Hi, our field crews weld brackets, frames and repair parts in small batches at customers' works, and good hand welders are hard to find. I'd like us to build a robot welding cell on wheels: a table, a guard round it and our own six-axis welding arm. We need about 40 a year for our depots. Crews will mend it far from home, so whatever wears or burns out should be something a dealer stocks.

It welds MIG/MAG with 1.2 mm wire from 15 kg S 300 spools, at 280 A with the arc on half the time. Jobs run to 800 x 600 mm and 250 mm high, welded from above, but some setups are heavy: once levelled, the table must take 3,200 kg spread over it. Our clamps fit 28 mm holes at 100 mm pitch. The arm carries 6 kg on an ISO 9409-1 flange (63 mm circle, four M6), because we'll hang other tools there too. I want 180°/s on the three main axes and the tool back within 0.2 mm. Hoses round the torch catch on jobs and tear, so please cure that. With the guard shut it must stay inside 1.4 x 2.4 m and 2.75 m high, and weigh under a tonne empty, to be rolled across a shop or craned. Customers give us a 400 V, 32 A socket and a gas line.

It's dusty and spatter flies. People walk past, so screen the arc to 2 m above the floor, and nobody may reach the arm while it runs by itself (ISO 10218). Aim for €55,000 a cell in parts and labour. We have saws, a press brake, welders, lathes and mills; nearby firms do moulding, forging, castings of all kinds, laser work, gears, printing, extrusions, plating and paint.

**Design reasoning**

**What the jobs ask of the arm and table**

1. **Reach.** I put the 800 x 600 job 570 to 1,170 mm ahead of the arm's first axis, J1. Its far corner is √(400² + 1,170²) = 1,236 mm out. With the last axis, J6, upright, the wrist is about 620 mm above the weld. The shoulder is 160 mm ahead of J1 and 450 mm over the table, so the wrist must get √(1,076² + 420²) = 1,155 mm from it. Links of 580 and 640 mm, with the forearm 200 mm above the elbow axis, give 580 + 670 = 1,250 mm.

2. **Weight on the floor.** The loaded cell weighs 3,200 + 900 = 4,100 kg, or 1,025 kg a corner. Castors for that would be large and hard to steer. I separate the two duties: four M20 levelling feet (3,000 kg each) carry the cell at work, and four 500 kg castors carry it empty. Even if it rocks on two feet, each takes 2,050 kg. Four M16 lifting eyes sit on the subframe.

**Where the arm stands**

3. **On the table's rear.** An arm on its own pedestal would need re-measuring against the table after each move. Hung from the guard, it would put J1's 660 N m peak into slender posts. On the table it costs 680 mm of length behind J1, so the table is 2,000 x 1,200 mm. A 20 mm plate, held by eight M12 screws, carries the base on four M16 bolts and two dowels.

4. **A top that bears 3,200 kg.** The top is 12 mm S235 with 110 drilled 28 mm holes, three 68 x 8 ribs and a subframe of 120 x 80 x 4 tube. Each side tube sees 15.7 kN x 1,740 mm / 8 = 3,400 N m, about 75 MPa at its bolt holes. The top stays unpainted and oiled, because it carries the return current.

**A guard that opens on three sides**

5. The arm's end has fixed walls; the job's end has two doors, each folding in the middle, so the table is free at the front and both sides. One lifting front screen would be simpler but gives no access from the sides. Walls and leaves are anodised slotted profile with 3 mm sheet or tinted polycarbonate in the slots. A welded guard needs jigs and paint, and a crew can't replace one bent post. Sponge strips close the hinge lines and the gap under the leaves.

6. A two-channel guard lock puts a spring bolt into a keeper on each fold. It lets go only when all six axes stand on their brakes.

**Six drives from three catalogue motors**

7. Rated torque is motor torque x ratio x about 0.8 (0.7 on J4), limited by the reducer on J5 and J6.

| Axis | Motor and ratio | Rated, N m | Motor speed |
|---|---|---|---|
| J1 | 750 W, 117 | 220 | 4,100 rpm at 210°/s |
| J2 | 1,000 W, 119 | 450 | 4,170 at 210°/s |
| J3 | 750 W, 108 | 205 | 3,780 at 210°/s |
| J4 | 200 W, 71 | 32 | 5,000 at 420°/s |
| J5 | 200 W, 70 | 25 | 4,900 at 420°/s |
| J6 | 200 W, 60 | 8 | 6,000 at 600°/s |

   J1 to J3 use cycloidal reducers rated 490, 500 and 245 N m, whose own bearings carry the links. J4 and J5 use hollow strain wave units.

8. **J2 governs the arm's weight.** Stretched out with 6 kg, I estimate it must hold about 450 N m, all that it has. So the links beyond it are A356 aluminium, while base and turret are grey iron. The J5 and J6 motors sit in the forearm's root with long belts. At the wrist, their 2.6 kg would add 2.6 x 9.81 x 0.5 = 13 N m.

9. **J6 without play.** The last gears have 0.2 mm of play at a 40 mm radius, which is 0.5 mm at a tool standing 100 mm off the axis. The pinion is split, and its halves are set against both flanks. A preloaded crossed roller bearing carries the flange.

10. **J1's end stop.** One degree past ±170°, a soft 22 mm steel pin meets a lug on the base. It bends in an overrun and is renewed. The other axes rely on safety-rated limits in the controller.

**Less to catch at the torch**

11. A cable arched over the forearm is cheaper, but it is what catches on jobs. The 16 mm torch cable runs through J4 (30 mm liner) and J6 (36 mm liner) to a swivel on the torch. Between the two it lies open beside the forearm. The price is a one-sided wrist with mitre gears. The bent neck brings the wire's tip within about 4 mm of J6's axis, so J6 turns the torch almost about the weld.

12. The motor leads rise through J1's 46 mm liner, and those for J3 to J6 cross the lower arm's hollow. Their 25 mm harness needs a bend radius of 87.5 mm, so its free loops are 450 mm at J2 and 870 mm at J3. The 50 mm² weld cable, gas hose and feeder lead run outside the arm in two guides. The feeder sits behind the elbow and the spool on the turret.

13. A shock sensor that tilts 8° stands between flange and torch. Pins place both joints of the torch bracket, and the torch in its clamp, so a replaced torch returns to its taught place.

**Making 40 a year**

- *Links, base, turret:* sand castings. Patterns suit 40 sets; die-casting tools don't. They ask for 1.2 to 1.5° of draft, 3 to 6 mm of stock on most milled faces, and openings for the cores.
- *Subframe and top:* sawn tube and laser-cut plate, welded. The 28 mm holes are drilled, for the clamping bolts' fit.
- *Guard and legs:* profile sawn to length, end cores tapped M8, with key holes to reach the screws.
- *Sheet brackets and motor plates:* laser-cut steel, bent where needed.
- *Spur gears:* 16MnCr5, hobbed, case-hardened and ground.
- *Button box and harness clamps:* printed PA12, with no mould to pay for.
- *Bought:* motors, reducers, belts, bearings, controller, power source, feeder, sensor, lock, and the torch's tip, nozzle and insulator.

**Assembly and service**

1. Build the legs, lower rails and shelf; set the cabinets on it; add subframe and top.
2. Join turret, J1 reducer and base, and bolt them to the plate. Fit the J1 and J2 drives.
3. Add the lower arm. Drive the hub's spring pins while its screws are only snug, then tighten.
4. Add the elbow with its drives, then forearm and wrist. Lay the belts over slack motors and tension them in the plates' slots.
5. Fit feeder, spool, sensor and torch.
6. Erect the guard, hang the doors, fit lock and button box, and set the fixtures from above.

Tip and nozzle unscrew, doors lift off, and a hatch shows the J4 belt.

**Check against the brief**

- *Job size:* met with J6 upright, 1,155 of 1,250 mm, where the wire leans 28°; other torch angles at far corners to be tested.
- *3,200 kg:* met when spread evenly, at about 75 MPa in the side tubes, where S235 yields at 235. It doesn't cover that load on one spot or on the front edge.
- *Clamp holes, flange, spool:* met, with 28 mm holes at 100 mm, four M6 on 63 mm, and a hub for S 300.
- *6 kg:* to be tested. J6 holds it 8 / 59 = 0.135 m off its axis, but J2 has no margin. Its load must be worked out from weighed links, and its motor enlarged or the arm lightened, before release.
- *180°/s:* the motors turn fast enough (J2: 3,570 of 4,500 rpm), but torque at that speed isn't shown. Lifting the stretched arm takes J2 450 N m x 3.14 rad/s / 0.8 = 1,770 W, from a 1,000 W motor. Its short-time torque curve must cover that, or it needs a larger motor.
- *0.2 mm:* to be tested. I estimate 1.2 mm of sag at full stretch with 6 kg; it repeats, so teaching absorbs it. The reducers' lost motion at full reach has yet to be worked out.
- *280 A, half time:* to be tested. The 50 mm² weld cable carries 5.6 A/mm², but the torch and its slimmer cable have to prove their heating.
- *Snagging:* to be tested. About 45 mm of cable is bare at the torch, and more beside the forearm. The outside loom limits J3 to 75° upward from square with the lower arm and must slide freely in its guides. Bare cable that still catches needs a cover.
- *Size:* met with the arm parked, 1,232 x 2,100 x 2,454 mm over the door stops' screws, stop button and post caps, of 1,400 x 2,400 x 2,750 allowed. Raised straight up, the torch would pass 2.75 m, so a controller zone caps it. Swung sideways, the arm reaches 160 + 1,250 = 1,410 mm from J1, far past the walls 600 mm away, so a safety-rated zone also stops arm and tool short of the sheet.
- *Mass, rolling, lifting:* to be tested. I estimate about 900 kg, or 225 kg a castor on a level floor. If it rocks on two castors, each takes 450 kg, which would overload a 350 kg castor by 29%, so each is rated 500 kg, half the tonne allowed, and has an M16 stem. With its wheel turned inward, that load stands 96 mm from the leg's edge and bends the 80 x 12 mm foot plate to 4,905 N x 96 mm / 1,920 mm³ = 245 MPa. S235 would yield at 235, so the foot plates are S355. The lifting eyes are rated 1,500 kg each; their slings need a spreader to clear the table's edge and guard, which isn't in the model yet.
- *32 A:* met, with source and motors at rated power: (11,200 + 3,100) W / (0.85 efficiency x 0.9 power factor x 693 V) = 27 A, or 28 A while J2 takes 1,770 W. A quick coupling takes the gas line.
- *Arc screen:* leaves reach 2,280 mm; stray light to be tested. There is no roof, so the ceiling can reflect glare; if it reaches passers-by, the guard needs a roof.
- *Dust and spatter:* seals and covers are fitted; to be tested.
- *ISO 10218:* to be assessed, with the reach over the 2,280 mm leaves worked out to ISO 13857. The torch can be aimed at the arm itself, and only controller zones prevent that. No cell is released before all its zones are set, with the measured stopping distances as their margins, and tried.
- *Dealer stock:* met for motors, reducers, belts, tip, nozzle and insulator; missed for the filter windows, the acetal liners, cable guides and door rests, the torch's body, neck and sleeve, the J1 stop pin and the spur gears, which are ours. A dealer's robot torch must replace our body, neck and sleeve; its clamp, reach and heating, and its cable's way through J4's liner beside three leads, have to be worked out afresh. For the other parts, may each cell carry a set of our spares?
- *€55,000:* not costed; it takes quotes and the hours per cell, which must also show that we can build 40 a year. Sand castings, slotted profile and three motor types serve it.

**Not yet in the model that follows**

- *The dealer's torch:* no cell is released without it.
- *The slings' spreader:* no cell is craned without it.

design.py (build123d, millimetres) builds the pieces and their assembly, and ends with product, the parts list, where each made piece names the folder of its shop programs. Part 1 of 7:

FILE: design.py
"""Mobile arc welding cell: table, guard with folding doors, and a six-axis arm with a hollow wrist."""

import math
from bisect import bisect
from functools import cache
from itertools import accumulate
from typing import NamedTuple

from build123d import *


UP = (Align.CENTER, Align.CENTER, Align.MIN)
DOWN = (Align.CENTER, Align.CENTER, Align.MAX)
WAYS = {"+X": (1, 0, 0), "-X": (-1, 0, 0), "+Y": (0, 1, 0), "-Y": (0, -1, 0), "+Z": (0, 0, 1), "-Z": (0, 0, -1)}
NEXT_AXIS = {"X": (0, 1, 0), "Y": (0, 0, 1), "Z": (1, 0, 0)}
PITCH = {3: 0.5, 4: 0.7, 5: 0.8, 6: 1, 8: 1.25, 10: 1.5, 12: 1.75, 16: 2, 20: 2.5}
TAP_DRILL = {3: 2.5, 4: 3.3, 5: 4.2, 6: 5, 8: 6.8, 10: 8.5, 12: 10.2, 16: 14, 20: 17.5}
CLEAR = {3: 3.4, 4: 4.5, 5: 5.5, 6: 6.6, 8: 9, 10: 11, 12: 13.5, 16: 18}
HEAD = {3: 5.5, 4: 7, 5: 8.5, 6: 10, 8: 13, 10: 16, 12: 18, 16: 24}  # ISO 4762
HEAD_BORE = {3: 6.5, 4: 8, 5: 10, 6: 11, 8: 15, 10: 18, 12: 20, 16: 26}
KEY = {3: 2.5, 4: 3, 5: 4, 6: 5, 8: 6, 10: 8, 12: 10, 16: 14}
SINK = 2.24  # ISO 10642 head, in diameters
STOCK = 3  # left on cast faces for machining
DRAFT = 1.5
LEAD_IN = 0.5
TIGHT, BEARING_FIT = 0.02, 0.01  # interference of a dowel, and of a bearing's ring
SLIP = 0.02  # play of a dowel, or of a keyed hub
GLUE_GAP = 0.03  # play of a bonded pin
REAMED_OFF, PRE_DRILL = 0.2, 0.5  # the drill before a reamer is so much smaller, and goes so much deeper
DRILL_POINT = 0.3  # in diameters, at 118 degrees


# ---------------------------------------------------------------- machined features
# Each piece lists its holes, seats and faces once; the piece, its screws and its programs all read that list.

class Drilled(NamedTuple):
    """Plain holes that open toward `out`; bore is a counterbore (diameter, depth), sink a countersink's diameter."""
    out: object
    points: list
    d: float
    depth: float
    bore: tuple = ()
    sink: float = 0
    above: float = 0  # rough metal over the points
    reamed: bool = False


class Tapped(NamedTuple):
    """Threads of size m; a blind one is drilled three pitches deeper."""
    out: object
    points: list
    m: int
    depth: float
    through: bool = False
    fine: float = 0  # the pitch, if it isn't the coarse one
    passage: float = 0  # how deep the core hole runs on, for grease

    @property
    def pitch(self):
        return self.fine or PITCH[self.m]

    @property
    def core(self):
        return self.m - self.fine if self.fine else TAP_DRILL[self.m]


class Threaded(NamedTuple):
    """An outside thread on a turned piece, from z = start down to the groove in which it runs out."""
    m: int
    pitch: float
    start: float
    end: float


class Groove(NamedTuple):
    """A groove round a turned piece, of diameter d, from z upward."""
    d: float
    z: float
    width: float


class Pocket(NamedTuple):
    """A round seat (size: its diameter) or a rounded rectangle (size: width, height, radius) sunk below `at`."""
    out: str
    at: tuple
    size: object
    depth: float
    above: float = 0
    lead_in: float = 0


class Faced(NamedTuple):
    """A flat through `at`, open on all sides: the stock over a rectangle is taken off."""
    out: str
    at: tuple
    size: tuple
    stock: float


def facing(out, at=(0, 0, 0)):
    """The plane through a point that looks along a named way, or along a vector."""
    return Plane(at, x_dir=NEXT_AXIS[out[1]], z_dir=WAYS[out]) if isinstance(out, str) else Plane(at, z_dir=out)


def seat(out, at=(0, 0, 0), turn=0):
    return facing(out, at).location * Rot(0, 0, turn)


def ring(out, at, circle, count, start=0):
    """Points on a bolt circle."""
    angles = [math.radians(start + 360 * k / count) for k in range(count)]
    return [tuple(facing(out, at).from_local_coords((circle / 2 * math.cos(a), circle / 2 * math.sin(a), 0))) for a in angles]


def mouths(holes, rise=0.0):
    """Places on the axes of a list of holes, `rise` outside their mouths."""
    return [facing(holes.out, p).offset(rise).location for p in holes.points]


def machine(features):
    """Cuts the listed features into the part that is being built."""
    for f in features:
        if isinstance(f, Faced):
            with Locations(seat(f.out, f.at)):
                Box(*f.size, f.stock, align=UP, mode=Mode.SUBTRACT)
        elif isinstance(f, Pocket):
            with BuildSketch(facing(f.out, f.at).offset(-f.depth)) as floor:
                RectangleRounded(*f.size) if isinstance(f.size, tuple) else Circle(f.size / 2)
            extrude(floor.sketch, amount=f.depth + f.above, mode=Mode.SUBTRACT)
            if f.lead_in:
                with Locations(seat(f.out, f.at)):
                    Cone(f.size / 2, f.size / 2 + f.lead_in, f.lead_in, align=DOWN, mode=Mode.SUBTRACT)
        elif isinstance(f, Tapped):
            with Locations(*mouths(f)):
                Cylinder(f.m / 2, f.depth, align=DOWN, mode=Mode.SUBTRACT)
                if not f.through:
                    Cylinder(f.core / 2, f.passage or f.depth + 3 * f.pitch, align=DOWN, mode=Mode.SUBTRACT)
        elif isinstance(f, Groove):
            with BuildSketch(Plane.XY.offset(f.z)) as band:
                Circle(f.d / 2 + 3)
                Circle(f.d / 2, mode=Mode.SUBTRACT)
            extrude(band.sketch, amount=f.width, mode=Mode.SUBTRACT)
        elif isinstance(f, Drilled):
            with Locations(*mouths(f, f.above)):
                Cylinder(f.d / 2, f.depth + f.above, align=DOWN, mode=Mode.SUBTRACT)
                if f.reamed:
                    d, depth = round(f.d - REAMED_OFF, 1), f.depth + f.above + PRE_DRILL
                    add(turned([(0, -depth - DRILL_POINT * d), (d, -depth), (d, -1), (0, -1)]), mode=Mode.SUBTRACT)
                if f.bore:
                    Cylinder(f.bore[0] / 2, f.bore[1] + f.above, align=DOWN, mode=Mode.SUBTRACT)
                if f.sink:
                    Cone(f.d / 2, f.sink / 2, (f.sink - f.d) / 2, align=DOWN, mode=Mode.SUBTRACT)


def threads(*features):
    """The tapped holes among the features, as the product lists them."""
    return [{"male": False, "d": f.m, "pitch": f.pitch, "from": list(p), "to": list(facing(f.out, p).offset(-f.depth).origin)} for f in features if isinstance(f, Tapped) for p in f.points]


def turned(profile, features=()):
    """A round piece from its half section, as (diameter, z) corners."""
    with BuildPart() as piece:
        with BuildSketch(Plane.XZ):
            Polygon(*[(d / 2, z) for d, z in profile], align=None)
        revolve(axis=Axis.Z)
        machine(features)
    return piece.part


def bush(bore, outer, length, edge=LEAD_IN):
    """The half section of a plain ring with its four edges broken."""
    return [(bore + 2 * edge, 0), (outer - 2 * edge, 0), (outer, edge), (outer, length - edge), (outer - 2 * edge, length), (bore + 2 * edge, length), (bore, length - edge), (bore, edge)]


def plate(outline, thickness, features=()):
    """A flat piece on z = 0 from its sketch."""
    with BuildPart() as piece:
        extrude(outline, amount=thickness, dir=(0, 0, 1))
        machine(features)
    return piece.part


def rectangle(width, height, radius=0, at=(0, 0)):
    with BuildSketch() as sketch:
        with Locations(at):
            RectangleRounded(width, height, radius) if radius else Rectangle(width, height)
    return sketch.sketch


def drafted(sketch, front, back=0, draft=DRAFT):
    """A pattern's block: the sketch lies in the parting and tapers away from it."""
    face = sketch.faces()[0]
    with BuildPart() as block:
        for amount in (front, -back):
            if amount:
                extrude(face, amount=abs(amount), dir=face.normal_at() * math.copysign(1, amount), taper=draft)
    return block.part


# ---------------------------------------------------------------- sculpted castings
# A casting's skin is lofted through rows: (place along it, from and to across, from and to along the pull, fullness).

def section(x, y0, y1, z0, z1, n, slope):
    """The outline across X at x, widest in the parting z = 0; n is 2 for an ellipse and 6 for nearly square."""
    y, half, edges = (y0 + y1) / 2, (y1 - y0) / 2, []
    for high in (z1, z0):
        if abs(high) < 1e-6:
            edges.append(Edge.make_line((x, y1, 0), (x, y0, 0)))
            continue
        lean = min(slope * abs(high), 0.6 * half)
        turns = [k * math.pi / 400 for k in range(401)]
        rise = [abs(math.sin(t)) ** (2 / n) if 0 < k < 400 else 0 for k, t in enumerate(turns)]
        fine = [Vector(x, y + (half - lean * r) * math.copysign(abs(math.cos(t)) ** (2 / n), math.cos(t)), high * r) for t, r in zip(turns, rise)]
        run = [0, *accumulate((b - a).length for a, b in zip(fine, fine[1:]))]
        spots = [(bisect(run, s := run[-1] * k / 16) - 1, s) for k in range(1, 16)]
        points = [fine[0], *(fine[i] + (fine[i + 1] - fine[i]) * ((s - run[i]) / (run[i + 1] - run[i])) for i, s in spots), fine[-1]]
        ways = [Vector(0, -lean, way * high).normalized() * (run[-1] / 16) for way in (1, -1)]
        edges.append(Edge.make_spline(points, ways, parameters=list(range(17)), scale=False))
    return Wire(edges)


def rounded(row, depth, how):
    """Rows that close an end over depth: a "dome", or a barrel about "y" or "z"."""
    x, y0, y1, z0, z1, n = row
    y, rows = (y0 + y1) / 2, []
    for f in (0.12, 0.2, 0.3, 0.4, 0.5, 0.6, 0.7, 0.8, 0.87, 0.93, 0.97, 0.99, 1):
        fy, fz = {"dome": (f, f), "y": (1, f), "z": (f, 1 - (1 - f) ** 4 * 1.3)}[how]
        rows.append((x + depth * (1 - math.sqrt(1 - f * f)), y + (y0 - y) * fy, y + (y1 - y) * fy, z0 * fz, z1 * fz, n))
    return rows


def even(rows):
    """Rows at even steps, on curves that pass through the given ones and never overshoot them."""
    steps = [math.hypot(b[0] - a[0], max(abs(v - u) for u, v in zip(a[1:5], b[1:5]))) for a, b in zip(rows, rows[1:])]
    rates = [[(v - u) / h for u, v in zip(a, b)] for a, b, h in zip(rows, rows[1:], steps)]
    slopes = [rates[0], *([2 * p * q / (p + q) if p * q > 0 else 0 for p, q in zip(a, b)] for a, b in zip(rates, rates[1:])), rates[-1]]
    out, count = [], min(max(round(sum(steps) / 15), 20), 40)
    for i in range(count):
        s, k = i * sum(steps) / (count - 1), 0
        while k < len(steps) - 1 and s > steps[k]:
            s, k = s - steps[k], k + 1
        t, h = s / steps[k], steps[k]
        out.append([(1 + 2 * t) * (1 - t) ** 2 * a + t * (1 - t) ** 2 * h * p + t * t * (3 - 2 * t) * b + t * t * (t - 1) * h * q for a, b, p, q in zip(rows[k], rows[k + 1], slopes[k], slopes[k + 1])])
    return out


def body(rows, at, start=None, end=None):
    """A smooth solid through the rows; start and end are (depth, kind) for a rounded end."""
    for way, how in ((1, start), (-1, end)):
        first, rest = (rows[0], rows[1:]) if way > 0 else (rows[-1], rows[-2::-1])
        rows = ((rounded(first, way * how[0], how[1]) if how else [first]) + rest)[::way]
    rows = even(rows)
    near = [(rows[max(k - 1, 0)], rows[min(k + 1, len(rows) - 1)]) for k in range(len(rows))]
    steep = [min(math.hypot(1, max(abs(b[1] - a[1]), abs(b[2] - a[2])) / (b[0] - a[0])), 4) for a, b in near]
    return Solid.make_loft([at * section(*r, math.tan(math.radians(DRAFT)) * s) for r, s in zip(rows, steep)])


def casting(skin, core, features):
    """A casting as it leaves the mill: its skin, less its core, less the machined features."""
    with BuildPart() as piece:
        add(skin)
        add(core, mode=Mode.SUBTRACT)
        machine(features)
    return piece.part


# ---------------------------------------------------------------- the arm: axes, and its bought drives
# Every link is drawn with x forward, y to the arm's left and z up.

TABLE_H = 850
MOUNT_T = 20
ARM_Y = 320  # J1, behind the table's middle
SHOULDER_X, SHOULDER_Z = 160, 430
LOWER_ARM_L = 580
ELBOW_RISE = 200
FOREARM_L = 640
FLANGE_Z, TOOL_FACE_Z = -150, -220
LEAN, LIFT = 7, 8
J3_UP, J3_DOWN = 180, 70  # the forearm's travel, from square to the lower arm


class Motor(NamedTuple):
    """An AC servomotor with brake and absolute encoder; flanges to IEC 60072."""
    name: str
    flange: float
    flange_t: float
    circle: float
    screw: int
    pilot: float
    pilot_h: float
    shaft: float
    shaft_l: float
    key: float
    stator_l: float
    brake_l: float
    encoder_l: float
    torque: float
    grams: int


MAIN_MOTOR = Motor("AC servomotor 200 V 750 W, 2.39 N m, 4500 rpm, with oil-tight shaft, 24 V brake and absolute encoder", 80, 8, 90, 6, 70, 3, 19, 35, 6, 82, 32, 24, 2.39, 3100)
SHOULDER_MOTOR = Motor("AC servomotor 200 V 1000 W, 4.77 N m, 4500 rpm, with 24 V brake and absolute encoder", 130, 12, 145, 8, 110, 6, 22, 55, 6, 88, 34, 30, 4.77, 7000)
WRIST_MOTOR = Motor("AC servomotor 200 V 200 W, 0.64 N m, 6000 rpm, with 24 V brake and absolute encoder", 60, 7, 70, 5, 50, 3, 11, 30, 4, 58, 28, 26, 0.64, 1300)
SHAFT_STEP = (4, 1)  # behind its end a shaft is so much thicker, up to so far past the pilot


class Reducer(NamedTuple):
    """A reducer with its own output bearing. Its flange seats on z = 0, its pilot lies below and its output face above."""
    name: str
    ratio: float
    outer: float
    flange_t: float
    pilot: float
    pilot_l: float
    circle: float
    count: int
    screw: int
    out_z: float
    out_d: float
    out_circle: float
    out_count: int
    out_screw: int
    input_d: float
    input_z: float
    bore: float
    grams: tuple  # case, output, input


J1_REDUCER = Reducer("cycloidal reducer, hollow, size 50, 33.5 to 1, 490 N m", 33.5, 222, 22, 182, 20, 204, 8, 8, 48, 160, 125, 9, 12, 80, -26, 57, (6800, 6900, 900))
J2_REDUCER = Reducer("cycloidal reducer size 50, 119 to 1, 500 N m", 119, 165, 20, 134, 22, 151, 16, 6, 43, 116, 86, 9, 10, 35, -60, 22, (3300, 4050, 250))
J3_REDUCER = Reducer("cycloidal reducer size 25, 108 to 1, 245 N m", 108, 133, 18, 110, 20, 122, 12, 5, 40, 92, 70, 6, 8, 30, -35.5, 19, (1600, 2100, 140))
J4_REDUCER = Reducer("strain wave reducer, hollow unit 32, 50 to 1, 76 N m, bore 36", 50, 147, 11, 115, 32.5, 132, 12, 5, 25, 97, 72, 12, 5, 54, -39.5, 36, (3060, 900, 400))
J5_REDUCER = Reducer("strain wave reducer with wide flange, hollow, 50 to 1, 25 N m, bore 21", 50, 95, 8, 74, 25.5, 84, 12, 3, 19, 62, 46, 8, 4, 34, -31.5, 21, (938, 276, 120))
J4_INPUT, J5_INPUT, J1_INPUT = (45, 4), (27.5, 3), (69, 5)  # bolt circle and thread on the input's end
J6_GEARHEAD_RATIO = 30
J1_MODULE, J1_PINION_TEETH, J1_WHEEL_TEETH = 1.5, 24, 84
J6_MODULE, J6_PINION_TEETH, J6_WHEEL_TEETH = 1, 40, 80
MITRE_MODULE, MITRE_TEETH = 1.25, 20
BACKLASH = 0.1
BELT_PITCH, BELT_W = 5, 10  # T5
PULLEY_FLANGE, PULLEY_FACE, PULLEY_HUB = 1.5, 12, 6
PULLEY_W = PULLEY_FACE + 2 * PULLEY_FLANGE
J4_BELT, J5_BELT, J6_BELT = (40, 28, 84), (28, 20, 224), (20, 20, 220)  # teeth: driven pulley, motor pulley, belt


def belt_centres(belt):
    """The distance between the pulleys at which the belt is taut."""
    r1, r2, length = belt[0] * BELT_PITCH / math.tau, belt[1] * BELT_PITCH / math.tau, belt[2] * BELT_PITCH
    centres = length / 2
    for _ in range(20):
        a = math.asin((r1 - r2) / centres)
        centres = (length - r1 * (math.pi + 2 * a) - r2 * (math.pi - 2 * a)) / (2 * math.cos(a))
    return centres


def case_holes(reducer, out, at, depth):
    return Tapped(out, ring(out, at, reducer.circle, reducer.count, 180 / reducer.count), reducer.screw, depth)


def output_points(reducer, out, at):
    """The output's bolt circle, as the link that is bolted to it has it."""
    return ring(out, at, reducer.out_circle, reducer.out_count)


HUB_DOWEL = (8, 20)  # spring pins ISO 8752, which leave the centring to the pilot; two in each of the J2 and J3 hubs
HUB_DOWEL_WALL, HUB_DOWEL_TAPER, HUB_DOWEL_SLOT = 1.5, 1.8, 1
HUB_DOWELS_AT = {J2_REDUCER: (100, (20, 180)), J3_REDUCER: (70, (90, 210))}  # circle and angles


def dowel_holes(reducer, out, at, depth):
    circle, angles = HUB_DOWELS_AT[reducer]
    return Drilled(out, [ring(out, at, circle, 1, angle)[0] for angle in angles], HUB_DOWEL[0], depth)


ZERO_W = 6  # each axis is mastered where one gauge key enters a notch in both of its links


def zero_notch(out, at, radial, span, depth, above=0):
    """A notch in the face through `at`, over a span of radii along the named way."""
    middle, length = Vector(at) + Vector(WAYS[radial]) * sum(span) / 2, span[1] - span[0]
    size = (length, ZERO_W) if facing(out).x_dir.dot(Vector(WAYS[radial])) else (ZERO_W, length)
    return Pocket(out, tuple(middle), (*size, ZERO_W / 2 - 0.01), depth, above)


def seal_seat(motor_at, motor, seal, depth):
    """It opens toward +Y in the floor of the motor's pilot."""
    x, y, z = motor_at
    return Pocket("+Y", (x, y - motor.pilot_h - 1, z), seal[1], depth - motor.pilot_h - 1, lead_in=1)


def motor_holes(motor, out, at, depth, through=False):
    return Tapped(out, ring(out, at, motor.circle, 4, 45), motor.screw, depth, through)


# ---------------------------------------------------------------- base

BASE_W, BASE_T, BASE_BOLTS = 340, 20, 300
DRUM_D, DRUM_H, DRUM_WALL = 314, 135, 10
TURRET_Z = 137  # the turret's underside, where the J1 reducer seats
DECK_Z = TURRET_Z - J1_REDUCER.out_z
DECK_T = 16
SNOUT_X, SNOUT_W, SNOUT_H = -215, 180, 114  # connector box
SNOUT_OPENING, SNOUT_MID = (140, 78), 61
CABLE_TUBE_D, CABLE_TUBE_BORE, CABLE_TUBE_SEAT, CABLE_TUBE_FLANGE = 55, 50, 60, 88
# J1's stop: a soft steel pin under the turret meets a lug on the base, one degree past the range. Pads take a touch at teaching speed. In an overrun at full speed
# and reach (380 J) the pin bends by 27 degrees in its pocket at about 30 kN, ends the move within 6 degrees, and is then renewed
STOP_X, STOP_PIN_D, STOP_PIN_FREE, STOP_PIN_HELD, STOP_PIN_END = 180, 22, 24, 32, 121  # free in the pocket, held in the bore; its end is 5 over the connector box as cast
LUG_L, LUG_W, LUG_ROOT = 60, 26, STOP_PIN_END - 2
BUFFER_SIZE = (24, 14, 4)
BASE_BOLT_HOLES = Drilled("+Z", ring("+Z", (0, 0, BASE_T), BASE_BOLTS * 2 ** 0.5, 4, 45), CLEAR[16], BASE_T + STOCK + 1, bore=(30, 2), above=1)
BASE_CARRIER_HOLES = Drilled("-Z", output_points(J1_REDUCER, "-Z", (0, 0, DECK_Z - DECK_T)), CLEAR[12], DECK_T + STOCK + 1)
BASE_TUBE_HOLES = Tapped("-Z", ring("-Z", (0, 0, DECK_Z - DECK_T), 76, 3), 5, 9)
BASE_PLATE_HOLES = Tapped("-X", [(SNOUT_X, y, SNOUT_MID + z) for y in (-79, 79) for z in (-42, 42)], 5, 10)
DOWEL_D, DOWEL_L, DOWEL_AT = 10, 24, [(155, 105), (155, -105)]  # ISO 2338
DOWEL_SLOT = (DOWEL_D + SLIP, 13, 4)  # the first dowel places the base, and the second, in this slot, only keeps it from turning
FIXTURE_D = CLEAR[6]  # holes by which castings are held on the mill, and through which they drain
BASE_FIXTURE_HOLES = Drilled("+Z", ring("+Z", (0, 0, DECK_Z), 240, 4, 45), FIXTURE_D, DECK_T + 1)
BASE_FEATURES = [
    Faced("-Z", (-20, 0, 0), (420, 360), STOCK + 1),
    Pocket("-Z", (0, 0, DECK_Z - DECK_T), 168, 0, above=STOCK + 1),
    Pocket("-Z", (0, 0, DECK_Z - DECK_T), CABLE_TUBE_SEAT, DECK_T + 1, lead_in=LEAD_IN),
    BASE_CARRIER_HOLES, BASE_TUBE_HOLES,
    Drilled("-Z", [(*DOWEL_AT[0], 0)], DOWEL_D + SLIP, BASE_T + 2, reamed=True),
    Pocket("-Z", (*DOWEL_AT[1], 0), DOWEL_SLOT, BASE_T + 2),
    Faced("+Z", (0, 0, DRUM_H), (330, 330), STOCK + 1),
    Pocket("+Z", (0, 0, DECK_Z + 3), 186, 0, above=STOCK + 1),
    Pocket("+Z", (0, 0, DECK_Z + 3), J1_REDUCER.out_d, 3, lead_in=LEAD_IN),
    Pocket("+Z", (-STOP_X - 7, 0, DRUM_H), (LUG_L + 10, LUG_W + 20, 10), 0, above=STOCK + 1),
    *[Pocket("+Z", (-STOP_X - 11, side * (LUG_W + 24) / 2, LUG_ROOT), (LUG_L + 2, 24, 6), 0, above=DRUM_H - LUG_ROOT + 1) for side in (-1, 1)],  # the lug's flanks
    zero_notch("+Z", (0, 0, DRUM_H), "+Y", (141, 161), 4),
    BASE_BOLT_HOLES,
    Faced("-X", (SNOUT_X, 0, SNOUT_MID), (SNOUT_W + 20, SNOUT_H + 30), 2 * STOCK + 1),
    BASE_PLATE_HOLES,
]
BASE_PARTING = Plane.XY.offset(-STOCK)


@cache
def base_skin():
    inside = DRUM_D / 2 - DRUM_WALL
    with BuildPart() as base:
        add(drafted(BASE_PARTING * rectangle(BASE_W + 6, BASE_W + 6, 24), BASE_T + STOCK))
        fillet(base.edges().group_by(Axis.Z)[-1], 3)
        with BuildSketch(Plane.XZ) as drum:  # the drum, with the well in which the reducer stands
            Polygon((0, BASE_T - 5), (DRUM_D / 2 + 6, BASE_T - 5), (DRUM_D / 2 + 5, BASE_T), (DRUM_D / 2 + 1, BASE_T + 5), (DRUM_D / 2 - 2, DRUM_H + STOCK), (inside - 1, DRUM_H + STOCK), (inside - 3, DECK_Z - 2),
                    (92, DECK_Z - 2), (88, DECK_Z + 3 + STOCK), (0, DECK_Z + 3 + STOCK), align=None)
            fillet([v for v in drum.vertices() if abs(v.Y - DECK_Z + 2) < 0.1], 5)
        revolve(axis=Axis.Z)
        snout = drafted(BASE_PARTING * rectangle(-SNOUT_X + 2 * STOCK - 120, SNOUT_W, 8, ((SNOUT_X - 2 * STOCK - 120) / 2, 0)), SNOUT_H + STOCK + 2, draft=1.2)
        add(snout - Cylinder(inside + 3, 2 * DRUM_H + 20, mode=Mode.PRIVATE))
        add(drafted(Plane.XY.offset(SNOUT_H - 2) * rectangle(LUG_L, LUG_W + 2 * STOCK + 2, 4, (-STOP_X - 1, 0)), DRUM_H + STOCK - SNOUT_H + 1.5))  # the stop's lug
    return base.part


@cache
def base_core():
    inside, roof = DRUM_D / 2 - DRUM_WALL, DECK_Z - DECK_T
    with BuildPart() as core:
        with BuildSketch(Plane.XZ) as room:  # under the deck; it runs on below the foot as a print
            Polygon((0, -30), (inside - 2, -30), (inside, -STOCK), (inside - 2, roof + 2), (84, roof + 2), (76, roof - STOCK), (0, roof - STOCK), align=None)
            fillet([v for v in room.vertices() if abs(v.Y - roof - 2) < 0.1], 5)
        revolve(axis=Axis.Z)
        with BuildSketch(facing("-X", (SNOUT_X + 50, 0, SNOUT_MID))):
            RectangleRounded(*SNOUT_OPENING, 10)
        extrude(amount=85)
        with BuildSketch(facing("-X", (-110, 0, 47))):  # the cables' way from the box into the drum
            RectangleRounded(SNOUT_OPENING[0] - 20, 44, 10)
        extrude(amount=60)
    return core.part


def make_base():
    return casting(base_skin(), base_core(), [BASE_FIXTURE_HOLES, *BASE_FEATURES])


# ---------------------------------------------------------------- turret

J1_MOTOR_AT = (-J1_MODULE * (J1_PINION_TEETH + J1_WHEEL_TEETH) / 2, 0, 200)
GEAR_ROOM_Z = 179
J2_SEAT_Y, J2_MOTOR_Y = -35, 35
J2_SEAT, J2_MOTOR_AT = (SHOULDER_X, J2_SEAT_Y, SHOULDER_Z), (SHOULDER_X, J2_MOTOR_Y, SHOULDER_Z)
J1_SEAL, J2_SEAL, J3_SEAL, J6_SEAL, HEAD_SEAL, CROSS_SEAL = (CABLE_TUBE_D, 72, 8), (35, 52, 7), (30, 47, 7), (75, 90, 8), (50, 62, 5), (12, 22, 5)  # DIN 3760: shaft, bore, width
J2_SEAL_DEPTH, J3_SEAL_DEPTH = 21, 12
TURRET_TOP = 531
TURRET_PLANE = Plane((0, 0, 0), x_dir=(0, 0, 1), z_dir=(0, 1, 0))
TURRET_ROWS = [(128, 46, 206, -70, 88, 5), (200, 46, 208, -70, 88, 5), (270, 50, 216, -68, 86, 5), (318, 56, 228, -60, 76, 5), (366, 62, 246, -42, 44, 6), (420, 62, 258, -39, 39, 7), (528, 62, 258, -39, 39, 7)]
TURRET_ROOM_ROWS = [(192, 57, 197, -59, 77, 5), (240, 59, 201, -58, 76, 5), (270, 61, 205, -57, 75, 5), (340, 66, 214, -48, 62, 5)]
GUIDE_SPAN = 24  # between a cable guide's screws
TURRET_GUIDE_AT, TURRET_GUIDE_SPAN = (9, -130, 176), 78
TURRET_CASE_HOLES = case_holes(J1_REDUCER, "-Z", (0, 0, TURRET_Z), 16)
STOP_PIN_TOP = TURRET_Z + STOP_PIN_FREE + STOP_PIN_HELD
TURRET_STOP_HOLE = Tapped("+X", [(TURRET_ROWS[1][2], 0, STOP_PIN_TOP - 12)], 6, TURRET_ROWS[1][2] - STOP_X - STOP_PIN_D / 2 + 1, through=True)  # for the stop pin's set screw
TURRET_MOTOR_HOLES = motor_holes(MAIN_MOTOR, "+Z", J1_MOTOR_AT, 10)
TURRET_GUIDE_HOLES = Tapped("+Z", ring("+Z", TURRET_GUIDE_AT, TURRET_GUIDE_SPAN, 2), 5, 10)
TURRET_SPOOL_HOLES = Tapped("+Z", [(SHOULDER_X - 10 + x, y, TURRET_TOP) for x in (-24, 24) for y in (-14, 14)], 8, 13)
TURRET_J2_HOLES = case_holes(J2_REDUCER, "-Y", J2_SEAT, 13)
TURRET_J2_MOTOR_HOLES = motor_holes(SHOULDER_MOTOR, "+Y", J2_MOTOR_AT, 15)
TURRET_GREASE_HOLES = Tapped("+Z", [(-40, y, J1_MOTOR_AT[2]) for y in (-62, 62)], 6, 9, passage=J1_MOTOR_AT[2] - GEAR_ROOM_Z + 1)  # inlet and outlet; all grease ports
TURRET_VENT_HOLE = Tapped("+X", [(TURRET_ROWS[-1][2], J2_SEAT_Y + J2_REDUCER.pilot_l + 3, SHOULDER_Z)], 6, 9, passage=34)
CLIP_SEAT, CLIP_SIZES, CLIP_REACH = (-6, 97, 190), (10, 12), 13  # the clips of the J1 and J2 motors' leads
TURRET_CLIP_HOLES = Tapped("+Z", ring("+Z", CLIP_SEAT, 13, 2, 180), 5, 8)
TURRET_FIXTURE_HOLES = Drilled("-Z", [(x, y, TURRET_Z - 7) for x, y in ((-96, -104), (-66, 120), (66, 120), (96, -104))], FIXTURE_D, 50)
TURRET_FEATURES = [
    Faced("-Z", (25, 0, TURRET_Z), (390, 330), 7),
    Pocket("-Z", (0, 0, TURRET_Z), J1_REDUCER.pilot, GEAR_ROOM_Z - TURRET_Z, lead_in=1),
    Pocket("-Z", (0, 0, GEAR_ROOM_Z), J1_SEAL[1], J1_SEAL[2], lead_in=LEAD_IN),
    Pocket("-Z", (STOP_X, 0, TURRET_Z), (STOP_PIN_D + 6, 60, 10), STOP_PIN_FREE),
    Pocket("-Z", (STOP_X, 0, TURRET_Z + STOP_PIN_FREE), STOP_PIN_D, STOP_PIN_HELD, lead_in=1),
    zero_notch("-Z", (0, 0, TURRET_Z), "+Y", (141, 161), 4),
    TURRET_CASE_HOLES,
    Pocket("+Z", (-78, 0, J1_MOTOR_AT[2]), (110, 170, 12), 0, above=6),
    Pocket("+Z", J1_MOTOR_AT, MAIN_MOTOR.pilot, MAIN_MOTOR.pilot_h + 1, lead_in=LEAD_IN),
    Pocket("+Z", J1_MOTOR_AT, 44, 42),
    Pocket("+Z", (0, 0, GEAR_ROOM_Z + J1_SEAL[2] + 18), CABLE_TUBE_D + 3, 19),
    Pocket("+Z", TURRET_GUIDE_AT, (146, 52, 10), 0, above=20),
    Pocket("+Z", CLIP_SEAT, (60, 30, 10), 0, above=7),
    Faced("+Z", (SHOULDER_X - 10, 0, TURRET_TOP), (110, 90), 6),
    TURRET_MOTOR_HOLES, TURRET_GUIDE_HOLES, TURRET_CLIP_HOLES, TURRET_SPOOL_HOLES, TURRET_GREASE_HOLES,
    Pocket("-Y", J2_SEAT, 172, 0, above=22),
    Pocket("-Y", J2_SEAT, J2_REDUCER.pilot, J2_REDUCER.pilot_l + 6, lead_in=1),
    Pocket("-Y", (SHOULDER_X, J2_SEAT_Y + J2_REDUCER.pilot_l + 6, SHOULDER_Z), J2_SEAL[0] + 6, 23, lead_in=LEAD_IN),  # the motor's side is cut true to this bore
    zero_notch("-Y", J2_SEAT, "+X", (88, 104), 7, above=4),
    TURRET_J2_HOLES,
    Pocket("+Y", J2_MOTOR_AT, (140, 140, 12), 0, above=22),
    Pocket("+Y", J2_MOTOR_AT, SHOULDER_MOTOR.pilot, SHOULDER_MOTOR.pilot_h + 1, lead_in=LEAD_IN),
    seal_seat(J2_MOTOR_AT, SHOULDER_MOTOR, J2_SEAL, J2_SEAL_DEPTH),
    TURRET_J2_MOTOR_HOLES,
]
TURRET_PARTING = Plane((0, 0, 0), x_dir=(1, 0, 0), z_dir=(0, -1, 0))


@cache
def turret_skin():
    rim, low = DRUM_D / 2 - 2, TURRET_Z - 2
    with BuildPart() as turret:
        with BuildSketch(Plane.XZ) as disc:
            Polygon((0, low - 6), (rim, low - 6), (rim, 172), (118, 178), (108, 192), (0, 198), align=None)
            fillet([v for v in disc.vertices() if v.Y > low and v.X > 1], 7)
        revolve(axis=Axis.Z)
        add(body(TURRET_ROWS, TURRET_PLANE, end=(98, "z")))
        add(drafted(TURRET_PARTING * rectangle(100, 54, 8, (-78, J1_MOTOR_AT[2] - 22.5)), 76, 76))  # the J1 motor's pad
        add(drafted(TURRET_PARTING * rectangle(124, 40, 8, (TURRET_GUIDE_AT[0], TURRET_GUIDE_AT[2] - 14)), 140))  # the cable bracket's pad
        add(drafted(TURRET_PARTING * rectangle(80, 40, 6, (SHOULDER_X - 10, TURRET_TOP - 16)), 27, 27))  # the spool bracket's pad
        with BuildSketch(Plane.YZ):  # draft under the disc
            Polygon((0, low - 3.5), (170, low), (170, low - 20), (-170, low - 20), (-170, low), align=None)
        extrude(amount=300, both=True, mode=Mode.SUBTRACT)
    return turret.part


@cache
def turret_core():
    with BuildPart() as core:
        add(body(TURRET_ROOM_ROWS, TURRET_PLANE, start=(24, "dome"), end=(40, "dome")))
        with BuildSketch(facing("-X", (80, 0, 262))):  # window in the upright's back
            RectangleRounded(64, 80, 22)
        extrude(amount=75)
    return core.part


def make_turret():
    return casting(turret_skin(), turret_core(), [TURRET_FIXTURE_HOLES, *TURRET_FEATURES, TURRET_VENT_HOLE, TURRET_STOP_HOLE])


# ---------------------------------------------------------------- lower arm, drawn upright on J2

J2_FACE_Y = J2_SEAT_Y - J2_REDUCER.out_z
J3_SEAT_Y, J3_MOTOR_Y = -80, -40
J3_FACE_Y = J3_SEAT_Y - J3_REDUCER.out_z
HUB_WEB = 21  # under the washers of the hubs' screws
J2_WASHER, J3_WASHER = (28, 4, 10.5), (23, 4, 8.4)  # DIN 6340, hardened
J2_CAP, J3_CAP = (120, 12, -110), (100, 10, -150)  # the hubs' sealing caps: diameter, width, and y of the seat's floor
UPRIGHT_PLANE = Plane((0, 0, 0), x_dir=(0, 0, 1), z_dir=(-1, 0, 0))
LOWER_ARM_ROWS = [(-98, -122, -71, -98, 98, 6), (10, -122, -71, -97, 97, 6), (60, -133, -72, -82, 86, 5), (130, -158, -90, -58, 70, 4), (200, -178, -106, -46, 66, 3.5), (320, -190, -116, -42, 66, 3.5),
                  (420, -186, -116, -46, 62, 3.5), (500, -174, -115, -62, 68, 4.5), (570, -160, -114, -78, 78, 6), (658, -160, -114, -78, 78, 6)]
LOWER_ARM_ROOM_ROWS = [(82, -139, -94, -53, 63, 4), (130, -150, -98, -49, 61, 4), (200, -170, -114, -39, 59, 3.5), (320, -183, -123, -35, 59, 3.5), (420, -179, -123, -39, 55, 3.5),
                       (455, -174, -123, -44, 56, 3.8), (512, -168, -125, -51, 59, 4.5)]
# The harness runs slantwise through the arm and is clamped at both windows, clear of their edges. It loops to the elbow on the arm's inner side,
# ahead of all that J3 swings past the arm. The top window only carries the core, and is plugged. The arm's hollow, its windows and the clamps
ARM_WINDOWS, ARM_WINDOW = [("-Y", -135, 148), ("+Y", -135, 204), ("-Y", -152, 432)], (84, 34)  # the way each opens, y of its root, z
HARNESS_D, HARNESS_PADS = 25, [("-Y", -158, 106), ("+Y", -102, 240)]  # the way each pad looks, y of its face, z
HARNESS_CLAMP, HARNESS_CLAMP_SPAN, HARNESS_PINCH = (68, 20, 26), 52, 1  # each half; the bore is so much under the harness's size
HARNESS_SLANT = 12  # the bore leans toward the arm's inner side, but not so far that the loop enters the feeder's way
ARM_CLAMP_HOLES = [Tapped(out, [(side * HARNESS_CLAMP_SPAN / 2, y, z) for side in (-1, 1)], 5, 10.5) for out, y, z in HARNESS_PADS]
ARM_GUIDE_AT = [(-190, 236), (-192, 352)]  # y of the pad's face, z
ARM_J2_HOLES = Drilled("-Y", output_points(J2_REDUCER, "-Y", (0, J2_FACE_Y - HUB_WEB, 0)), CLEAR[10], HUB_WEB + 7)
ARM_J3_HOLES = Drilled("-Y", output_points(J3_REDUCER, "-Y", (0, J3_FACE_Y - HUB_WEB, LOWER_ARM_L)), CLEAR[8], HUB_WEB + 7)
ARM_DOWEL_HOLES = [dowel_holes(r, "-Y", (0, y - HUB_WEB, z), HUB_WEB + 2) for r, y, z in ((J2_REDUCER, J2_FACE_Y, 0), (J3_REDUCER, J3_FACE_Y, LOWER_ARM_L))]
ARM_GUIDE_HOLES = Tapped("-Y", [(x, y, z) for y, z in ARM_GUIDE_AT for x in (-GUIDE_SPAN / 2, GUIDE_SPAN / 2)], 5, 8)
ARM_GREASE_HOLES = Tapped("-Y", [(0, J2_FACE_Y - HUB_WEB, 0), (0, J3_FACE_Y - HUB_WEB, LOWER_ARM_L)], 6, 9, passage=HUB_WEB + 1)
ARM_FIXTURE_HOLES = Drilled("+Y", [(x, y, z) for y, z in ((-84, ARM_WINDOWS[0][2] - 12), (-111, ARM_WINDOWS[2][2] + 20)) for x in (-12, 12)], FIXTURE_D, 22)
LOWER_ARM_FEATURES = [
    Pocket("+Y", (0, J2_FACE_Y + 2, 0), 210, 0, above=6),
    Pocket("+Y", (0, J2_FACE_Y + 2, 0), J2_REDUCER.out_d, 2, lead_in=LEAD_IN),
    Pocket("+Y", (0, J3_FACE_Y + 2, LOWER_ARM_L), 170, 0, above=5),
    Pocket("+Y", (0, J3_FACE_Y + 2, LOWER_ARM_L), J3_REDUCER.out_d, 2, lead_in=LEAD_IN),
    zero_notch("+Y", (0, J2_FACE_Y + 2, 0), "+X", (86, 104), 8),
    zero_notch("+Y", (0, J3_FACE_Y + 2, LOWER_ARM_L), "+X", (68, 84), 6),
    Pocket("-Y", (0, J2_CAP[2] - J2_CAP[1], 0), J2_CAP[0] + 4, 0, above=14),
    Pocket("-Y", (0, J2_CAP[2] - J2_CAP[1], 0), J2_CAP[0], J2_CAP[1], lead_in=1),
    Pocket("-Y", (0, J2_CAP[2], 0), J2_CAP[0] - 4, J2_FACE_Y - HUB_WEB - J2_CAP[2]),
    Pocket("-Y", (0, J3_CAP[2] - J3_CAP[1], LOWER_ARM_L), J3_CAP[0] + 4, 0, above=10),
    Pocket("-Y", (0, J3_CAP[2] - J3_CAP[1], LOWER_ARM_L), J3_CAP[0], J3_CAP[1], lead_in=1),
    Pocket("-Y", (0, J3_CAP[2], LOWER_ARM_L), J3_CAP[0] - 4, J3_FACE_Y - HUB_WEB - J3_CAP[2]),
    *[Pocket("-Y", (0, y, z), (46, 64, 10), 0, above=STOCK + 1) for y, z in ARM_GUIDE_AT],
    *[Pocket(out, (0, y, z), (38, 90, 10), 0, above=STOCK + 1) for out, y, z in HARNESS_PADS],
    ARM_J2_HOLES, ARM_J3_HOLES, ARM_GUIDE_HOLES, *ARM_CLAMP_HOLES,
]


@cache
def lower_arm_skin():
    with BuildPart() as arm:
        add(body(LOWER_ARM_ROWS, UPRIGHT_PLANE, start=(98, "y"), end=(78, "y")))
        for y, z in ARM_GUIDE_AT:
            add(drafted(Plane.YZ * rectangle(24, 26, 4, (y - STOCK + 12, z)), 22, 22))
        for out, y, z in HARNESS_PADS:
            add(drafted(Plane.YZ * rectangle(28, 24, 4, (y + WAYS[out][1] * (STOCK - 14), z)), 35, 35))
    return arm.part


@cache
def lower_arm_core():
    with BuildPart() as core:
        add(body(LOWER_ARM_ROOM_ROWS, UPRIGHT_PLANE, start=(24, "dome"), end=(24, "dome")))
        for out, y, z in ARM_WINDOWS:
            with BuildSketch(facing(out, (0, y, z))):
                SlotOverall(*ARM_WINDOW)
            extrude(amount=80)
    return core.part


def make_lower_arm():
    return casting(lower_arm_skin(), lower_arm_core(), [ARM_FIXTURE_HOLES, *LOWER_ARM_FEATURES, *ARM_DOWEL_HOLES, ARM_GREASE_HOLES])


HARNESS_CLAMP_SCREWS = Drilled("+Z", ring("+Z", (0, 0, HARNESS_CLAMP[2]), HARNESS_CLAMP_SPAN, 2), CLEAR[5], HARNESS_CLAMP[2], bore=(HEAD_BORE[5], 6))
HARNESS_BORE = Rot(90 - HARNESS_SLANT, 0, 0)


@cache
def make_harness_clamp():
    """One half, with the split on z = 0; the bore's mouths are flared."""
    length, width, height = HARNESS_CLAMP
    bore = HARNESS_D - HARNESS_PINCH
    with BuildPart() as clamp:
        extrude(rectangle(length, width, 5), amount=height)
        with Locations(HARNESS_BORE):
            add(turned([(0, -40), (bore + 3, -40), (bore + 3, -20), (bore, -12), (bore, 12), (bore + 3, 20), (bore + 3, 40), (0, 40)]), mode=Mode.SUBTRACT)
        machine([HARNESS_CLAMP_SCREWS])
    return clamp.part


WINDOW_PLUG_Y, WINDOW_PLUG_T, WINDOW_PLUG_SLANT = -182, 8, 6


def make_window_plug():
    """Drawn on the window's middle; it leans with the arm's face."""
    with BuildPart() as plug:
        with BuildSketch():
            SlotOverall(ARM_WINDOW[0] + 0.4, ARM_WINDOW[1] + 0.4)
        extrude(amount=20, both=True)
        Box(120, 60, WINDOW_PLUG_T, rotation=(0, WINDOW_PLUG_SLANT, 0), mode=Mode.INTERSECT)
    return plug.part


# ---------------------------------------------------------------- elbow, drawn on J3

J3_SEAT, J3_MOTOR_AT = (0, J3_SEAT_Y, 0), (0, J3_MOTOR_Y, 0)
ELBOW_R, ELBOW_BACK, ELBOW_FRONT, ELBOW_TOP = 88, -8, 78, ELBOW_RISE + 89

J4_SEAT = (58, 0, ELBOW_RISE)
J4_SLANT, J4_CASE_W = -20, 116  # the belt case points left and a little down
MOTOR_PLATE_T = 5
J4_LINE = Plane((ELBOW_BACK, 0, ELBOW_RISE), x_dir=(0, math.cos(math.radians(J4_SLANT)), math.sin(math.radians(J4_SLANT))), z_dir=(1, 0, 0))  # x toward the J4 motor
J4_CENTRES = belt_centres(J4_BELT)
J4_PLATE_SLOTS = [(x, y) for x in (-20, 20) for y in (-43, 43)]
ELBOW_ROWS = [(-78, -85, -35, -78, 78, 6), (10, -85, -35, -78, 78, 6), (55, -85, -24, -75, 62, 5), (105, -85, 22, -68, 26, 4.5), (150, -82, 62, -60, 9, 4), (190, -78, 70, -56, 6, 4)]
ELBOW_ROOM_X = 4
ELBOW_ROOM_ROWS = [(70, -75, -20, -58, 4, 4), (92, -75, -4, -56, 4, 4), (106, -75, 8, -52, 4, 4), (128, -73, 22, -46, 4, 4)]
ELBOW_J3_HOLES = case_holes(J3_REDUCER, "-Y", J3_SEAT, 14)
ELBOW_MOTOR_HOLES = motor_holes(MAIN_MOTOR, "+Y", J3_MOTOR_AT, 10)
ELBOW_J4_HOLES = case_holes(J4_REDUCER, "+X", J4_SEAT, 12)
ELBOW_PLATE_HOLES = Tapped("-X", [tuple(J4_LINE.from_local_coords((J4_CENTRES + x, y, 0))) for x, y in J4_PLATE_SLOTS], 4, 10)
ELBOW_COVER_POINTS = [(x, y) for x in (-52, 52) for y in (-54, 54)]
ELBOW_COVER_HOLES = Tapped("-X", [tuple(J4_LINE.from_local_coords((x, y, 0))) for x, y in ELBOW_COVER_POINTS], 4, 9)
ELBOW_FEEDER_HOLES = Tapped("+Z", [(x, y, ELBOW_TOP) for x in (10, 38) for y in (-20, 20)], 6, 12)
FORK_AT, FORK_SPAN = (ELBOW_BACK, -67, 116), 18  # the bracket at which the harness parts
ELBOW_FORK_HOLES = Tapped("-X", ring("-X", FORK_AT, FORK_SPAN, 2), 5, 9.5)
ELBOW_VENT_HOLE = Tapped("+X", [(ELBOW_FRONT, J3_SEAT_Y + J3_REDUCER.pilot_l + 0.5, 0)], 6, 9, passage=26)
HATCH_D, HATCH_T, HATCH_CIRCLE, HATCH_WINDOW = 72, 3, 58, 42  # the cover on the belt case's front, through which the belt is checked
HATCH_PLANE = Plane(J4_LINE.from_local_coords((J4_CENTRES - 4, 0, ELBOW_FRONT - ELBOW_BACK)), x_dir=J4_LINE.x_dir, z_dir=(1, 0, 0))
HATCH_SCREWS = Drilled("+Z", ring("+Z", (0, 0, HATCH_T), HATCH_CIRCLE, 2, 90), CLEAR[4], HATCH_T, sink=SINK * 4)
ELBOW_HATCH_HOLES = Tapped("+X", [tuple(HATCH_PLANE.from_local_coords((x, y, -HATCH_T))) for x, y, _ in HATCH_SCREWS.points], 4, 7, through=True)
ELBOW_FIXTURE_HOLES = [Drilled("+X", [ring("+X", J4_SEAT, J4_REDUCER.circle, 1, angle)[0] for angle in (0, -30)], FIXTURE_D, 33),  # the J4 unit and the hatch cover shut them
                       Drilled("+X", [tuple(HATCH_PLANE.from_local_coords((x, 0, -HATCH_T))) for x in (-HATCH_CIRCLE / 2, HATCH_CIRCLE / 2)], FIXTURE_D, 7)]
ELBOW_FEATURES = [
    Pocket("-X", (ELBOW_BACK, 42, ELBOW_RISE - 2), (290, 216, 12), 0, above=34),
    ELBOW_PLATE_HOLES, ELBOW_COVER_HOLES, ELBOW_FORK_HOLES,
    Faced("+X", (ELBOW_FRONT, 42, 105), (270, 374), STOCK),
    Pocket("+X", J4_SEAT, J4_REDUCER.outer + 5, 0, above=ELBOW_FRONT - J4_SEAT[0] + 1),
    Pocket("+X", J4_SEAT, J4_REDUCER.pilot, J4_SEAT[0] - ELBOW_BACK + 1, lead_in=1),
    Pocket("+X", tuple(HATCH_PLANE.origin), HATCH_D + 0.6, HATCH_T),
    Pocket("+X", tuple(HATCH_PLANE.offset(-HATCH_T).origin), HATCH_WINDOW, 7),
    zero_notch("+X", (ELBOW_FRONT, 0, ELBOW_RISE), "+Z", (72, 92), 6),
    ELBOW_J4_HOLES, ELBOW_HATCH_HOLES, *ELBOW_FIXTURE_HOLES, ELBOW_VENT_HOLE,
    Pocket("-Y", J3_SEAT, 164, 0, above=7),
    Pocket("-Y", J3_SEAT, J3_REDUCER.pilot, J3_REDUCER.pilot_l + 3, lead_in=1),
    Pocket("-Y", (0, J3_SEAT_Y + J3_REDUCER.pilot_l + 3, 0), J3_SEAL[0] + 6, 6, lead_in=LEAD_IN),  # the motor's side is cut true to this bore
    zero_notch("-Y", J3_SEAT, "+X", (68, 84), 6),
    ELBOW_J3_HOLES,
    Pocket("+Y", J3_MOTOR_AT, (88, 88, 10), 0, above=16),
    Pocket("+Y", J3_MOTOR_AT, MAIN_MOTOR.pilot, MAIN_MOTOR.pilot_h + 1, lead_in=LEAD_IN),
    seal_seat(J3_MOTOR_AT, MAIN_MOTOR, J3_SEAL, J3_SEAL_DEPTH),
    ELBOW_MOTOR_HOLES,
    Faced("+Z", (30, 0, ELBOW_TOP), (100, 100), 6),
    ELBOW_FEEDER_HOLES,
]
ELBOW_PARTING = J4_LINE.offset(-ELBOW_BACK)


@cache
def elbow_skin():
    with BuildSketch(ELBOW_PARTING) as head:
        Circle(ELBOW_R)
        with Locations((J4_CENTRES / 2 + 22, 0)):
            RectangleRounded(J4_CENTRES + 44, J4_CASE_W, 20)
        fillet([v for v in head.vertices() if 60 < v.X < ELBOW_R], 30)
    with BuildPart() as elbow:
        add(drafted(head.sketch, ELBOW_FRONT + 2, STOCK - ELBOW_BACK))
        fillet(elbow.edges().group_by(Axis.X)[-1], 7)
        add(body(ELBOW_ROWS, UPRIGHT_PLANE, start=(78, "y")))
        add(drafted(Plane.YZ * rectangle(68, 30, 6, (0, ELBOW_TOP - 11)), 52, 6))  # the feeder bracket's pad
    return elbow.part


@cache
def elbow_core():
    with BuildPart() as core:
        with Locations(ELBOW_PARTING.location):
            with Locations((0, 0, -40)):
                Cone(J4_REDUCER.pilot / 2 - STOCK - 2, J4_REDUCER.pilot / 2 - STOCK - 1, 40, align=UP)
            Cone(J4_REDUCER.pilot / 2 - STOCK - 1, J4_REDUCER.pilot / 2 - STOCK - 4, 110, align=UP)
        add(drafted(ELBOW_PARTING * rectangle(J4_CENTRES, 68, 16, (J4_CENTRES / 2 + 34, 0)), 28, 40))  # the belt's room
        add(drafted(ELBOW_PARTING * rectangle(74, 66, 15, (J4_CENTRES - 4, 0)), ELBOW_FRONT - 8))
        add(body(ELBOW_ROOM_ROWS, UPRIGHT_PLANE.offset(-ELBOW_ROOM_X), start=(14, "dome"), end=(14, "dome")))
        with BuildSketch(Plane.XY.offset(104)):  # the neck opens into the bore
            with Locations((20, -18)):
                RectangleRounded(30, 50, 10)
        extrude(amount=66)
        with BuildSketch(facing("+X", FORK_AT)):  # a boss behind the fork bracket's screws
            SlotOverall(FORK_SPAN + 24, 24)
        extrude(amount=17, mode=Mode.SUBTRACT)
    return core.part


def make_elbow():
    return casting(elbow_skin(), elbow_core(), ELBOW_FEATURES)


# ---------------------------------------------------------------- forearm and its belt cover, drawn on J4; their upper side and insides

ROOT_X = J4_SEAT[0] + J4_REDUCER.out_z
ROOT_FRONT, ROOT_H, ROOT_Y = 190, 166, 60
BAY_X = (105, 177)  # the motors' bay
RIM_Y = -132  # where the cover and the motor plates lie
J5_SEAT = (FOREARM_L, -107, 0)
J5_RELIEF = 4  # the seat's far end is opened out, so that its boring tool runs free
J5_FACE_Y = J5_SEAT[1] + J5_REDUCER.out_z
WRIST_MOTOR_Z = 33
ROOT_WINDOW, LINER_D, LINER_BORE, LINER_SEAT = 86, 34, 30, (54, 2.5)
COVER_DEPTH, COVER_WALL = 50, 5
FOREARM_PARTING = Plane((0, RIM_Y - STOCK, 0), x_dir=(1, 0, 0), z_dir=(0, 1, 0))
COVER_PARTING = Plane((0, RIM_Y + STOCK, 0), x_dir=(1, 0, 0), z_dir=(0, -1, 0))
BEAM = [(150, 81, 78), (200, 80, 76), (330, 64, 60), (450, 55, 42), (560, 56, 40), (630, 60, 40), (FOREARM_L + 60, 60, 40)]  # x, half height, depth
BEAM_ROWS = [(x, -half, half, 0, depth, 4) for x, half, depth in BEAM]
BEAM_ROOM_ROWS = [(x, 6 - half, half - 6, 0, depth - 6, 4) for x, half, depth in [(ROOT_FRONT + 2, 80, 76), (240, 76, 72), *BEAM[2:4], (580, 56, 40)]]
BEAM_RIBS = (320, 450)
COVER_ROWS = [(x, -half, half, 0, COVER_DEPTH + STOCK, 6) for x, half, _ in [(ROOT_X - 3, 81, 0), *BEAM]]
COVER_ROOM_ROWS = [(x, COVER_WALL - half, half - COVER_WALL, 0, COVER_DEPTH + STOCK - COVER_WALL, 6) for x, half, _ in [(ROOT_X + 5, 81, 0), *BEAM[:-1], (FOREARM_L + 60 - COVER_WALL, 60, 0)]]
EAR_D, EAR_H = 16, 9
EARS = [(x, side * (half + 5)) for x, half in ((116, 81), (330, 64), (560, 56)) for side in (-1, 1)] + [(FOREARM_L + 65, 0)]
FOREARM_PLATE_SLOTS = [(x, z) for x in (-43, 43) for z in (-26, 26)]  # their button heads lie beside the belts' strands, and below them
WRIST_MOTOR_X = sum(BAY_X) / 2
FOREARM_J4_HOLES = Drilled("+X", output_points(J4_REDUCER, "+X", (BAY_X[0], 0, 0)), CLEAR[5], BAY_X[0] - ROOT_X + 7, sink=SINK * 5)
FOREARM_J5_HOLES = case_holes(J5_REDUCER, "+Y", J5_SEAT, 9)
FOREARM_PLATE_HOLES = Tapped("-Y", [(WRIST_MOTOR_X + x, RIM_Y, side * WRIST_MOTOR_Z + z) for side in (-1, 1) for x, z in FOREARM_PLATE_SLOTS], 4, 10)
FOREARM_COVER_HOLES = Tapped("-Y", [(x, RIM_Y, z) for x, z in EARS], 4, 8)
ROOT_CAP_CIRCLE = 97
FOREARM_CAP_HOLES = Tapped("+X", ring("+X", (ROOT_FRONT, 0, 0), ROOT_CAP_CIRCLE, 4, 45), 4, 8)
FOREARM_FIXTURE_HOLES = Drilled("+Y", [(x, y, side * z) for x, y, z in ((240, -58, 30), (530, -92, 22)) for side in (-1, 1)], FIXTURE_D, 20)
FOREARM_FEATURES = [
    Faced("-Y", (395, RIM_Y, 0), (210, 660), STOCK + 1),
    FOREARM_PLATE_HOLES, FOREARM_COVER_HOLES,
    Pocket("-Y", (FOREARM_L, RIM_Y, 0), J5_REDUCER.pilot + 1, J5_RELIEF),
    Pocket("+Y", J5_SEAT, J5_REDUCER.outer + 3, 0, above=13),
    Pocket("+Y", J5_SEAT, J5_REDUCER.pilot, J5_SEAT[1] - RIM_Y - J5_RELIEF + 1, lead_in=LEAD_IN),
    zero_notch("+Y", J5_SEAT, "+X", (50, 66), 5, above=13),
    FOREARM_J5_HOLES,
    Faced("-X", (ROOT_X - 2, -38, 0), (220, 190), 8),
    Pocket("-X", (ROOT_X - 2, 0, 0), J4_REDUCER.out_d, 2, lead_in=LEAD_IN),
    Pocket("-X", (ROOT_X, 0, 0), *LINER_SEAT),
    Pocket("-X", (ROOT_X, 0, 0), LINER_D, BAY_X[0] - ROOT_X + 1),
    zero_notch("-X", (ROOT_X - 2, 0, 0), "+Z", (68, 88), 6),
    FOREARM_J4_HOLES, FOREARM_CAP_HOLES,
]
COVER_HOLES = Drilled("-Y", [(x, RIM_Y - EAR_H, z) for x, z in EARS], CLEAR[4], EAR_H + STOCK, bore=(HEAD_BORE[4], 2), above=1)
COVER_FEATURES = [Faced("+Y", (395, RIM_Y, 0), (210, 660), STOCK + 1), COVER_HOLES]


def root_section(inset):
    """The root block seen along J4, with its draft."""
    depth, half = ROOT_Y - RIM_Y + STOCK - inset, ROOT_H / 2 - inset
    lean = depth * math.tan(math.radians(DRAFT))
    with BuildSketch(Plane.YZ) as outline:
        Polygon((RIM_Y - STOCK, -half), (ROOT_Y - inset, lean - half), (ROOT_Y - inset, half - lean), (RIM_Y - STOCK, half), align=None)
        fillet(outline.vertices().group_by(Axis.X)[-1], 66 - inset)
    return outline.sketch
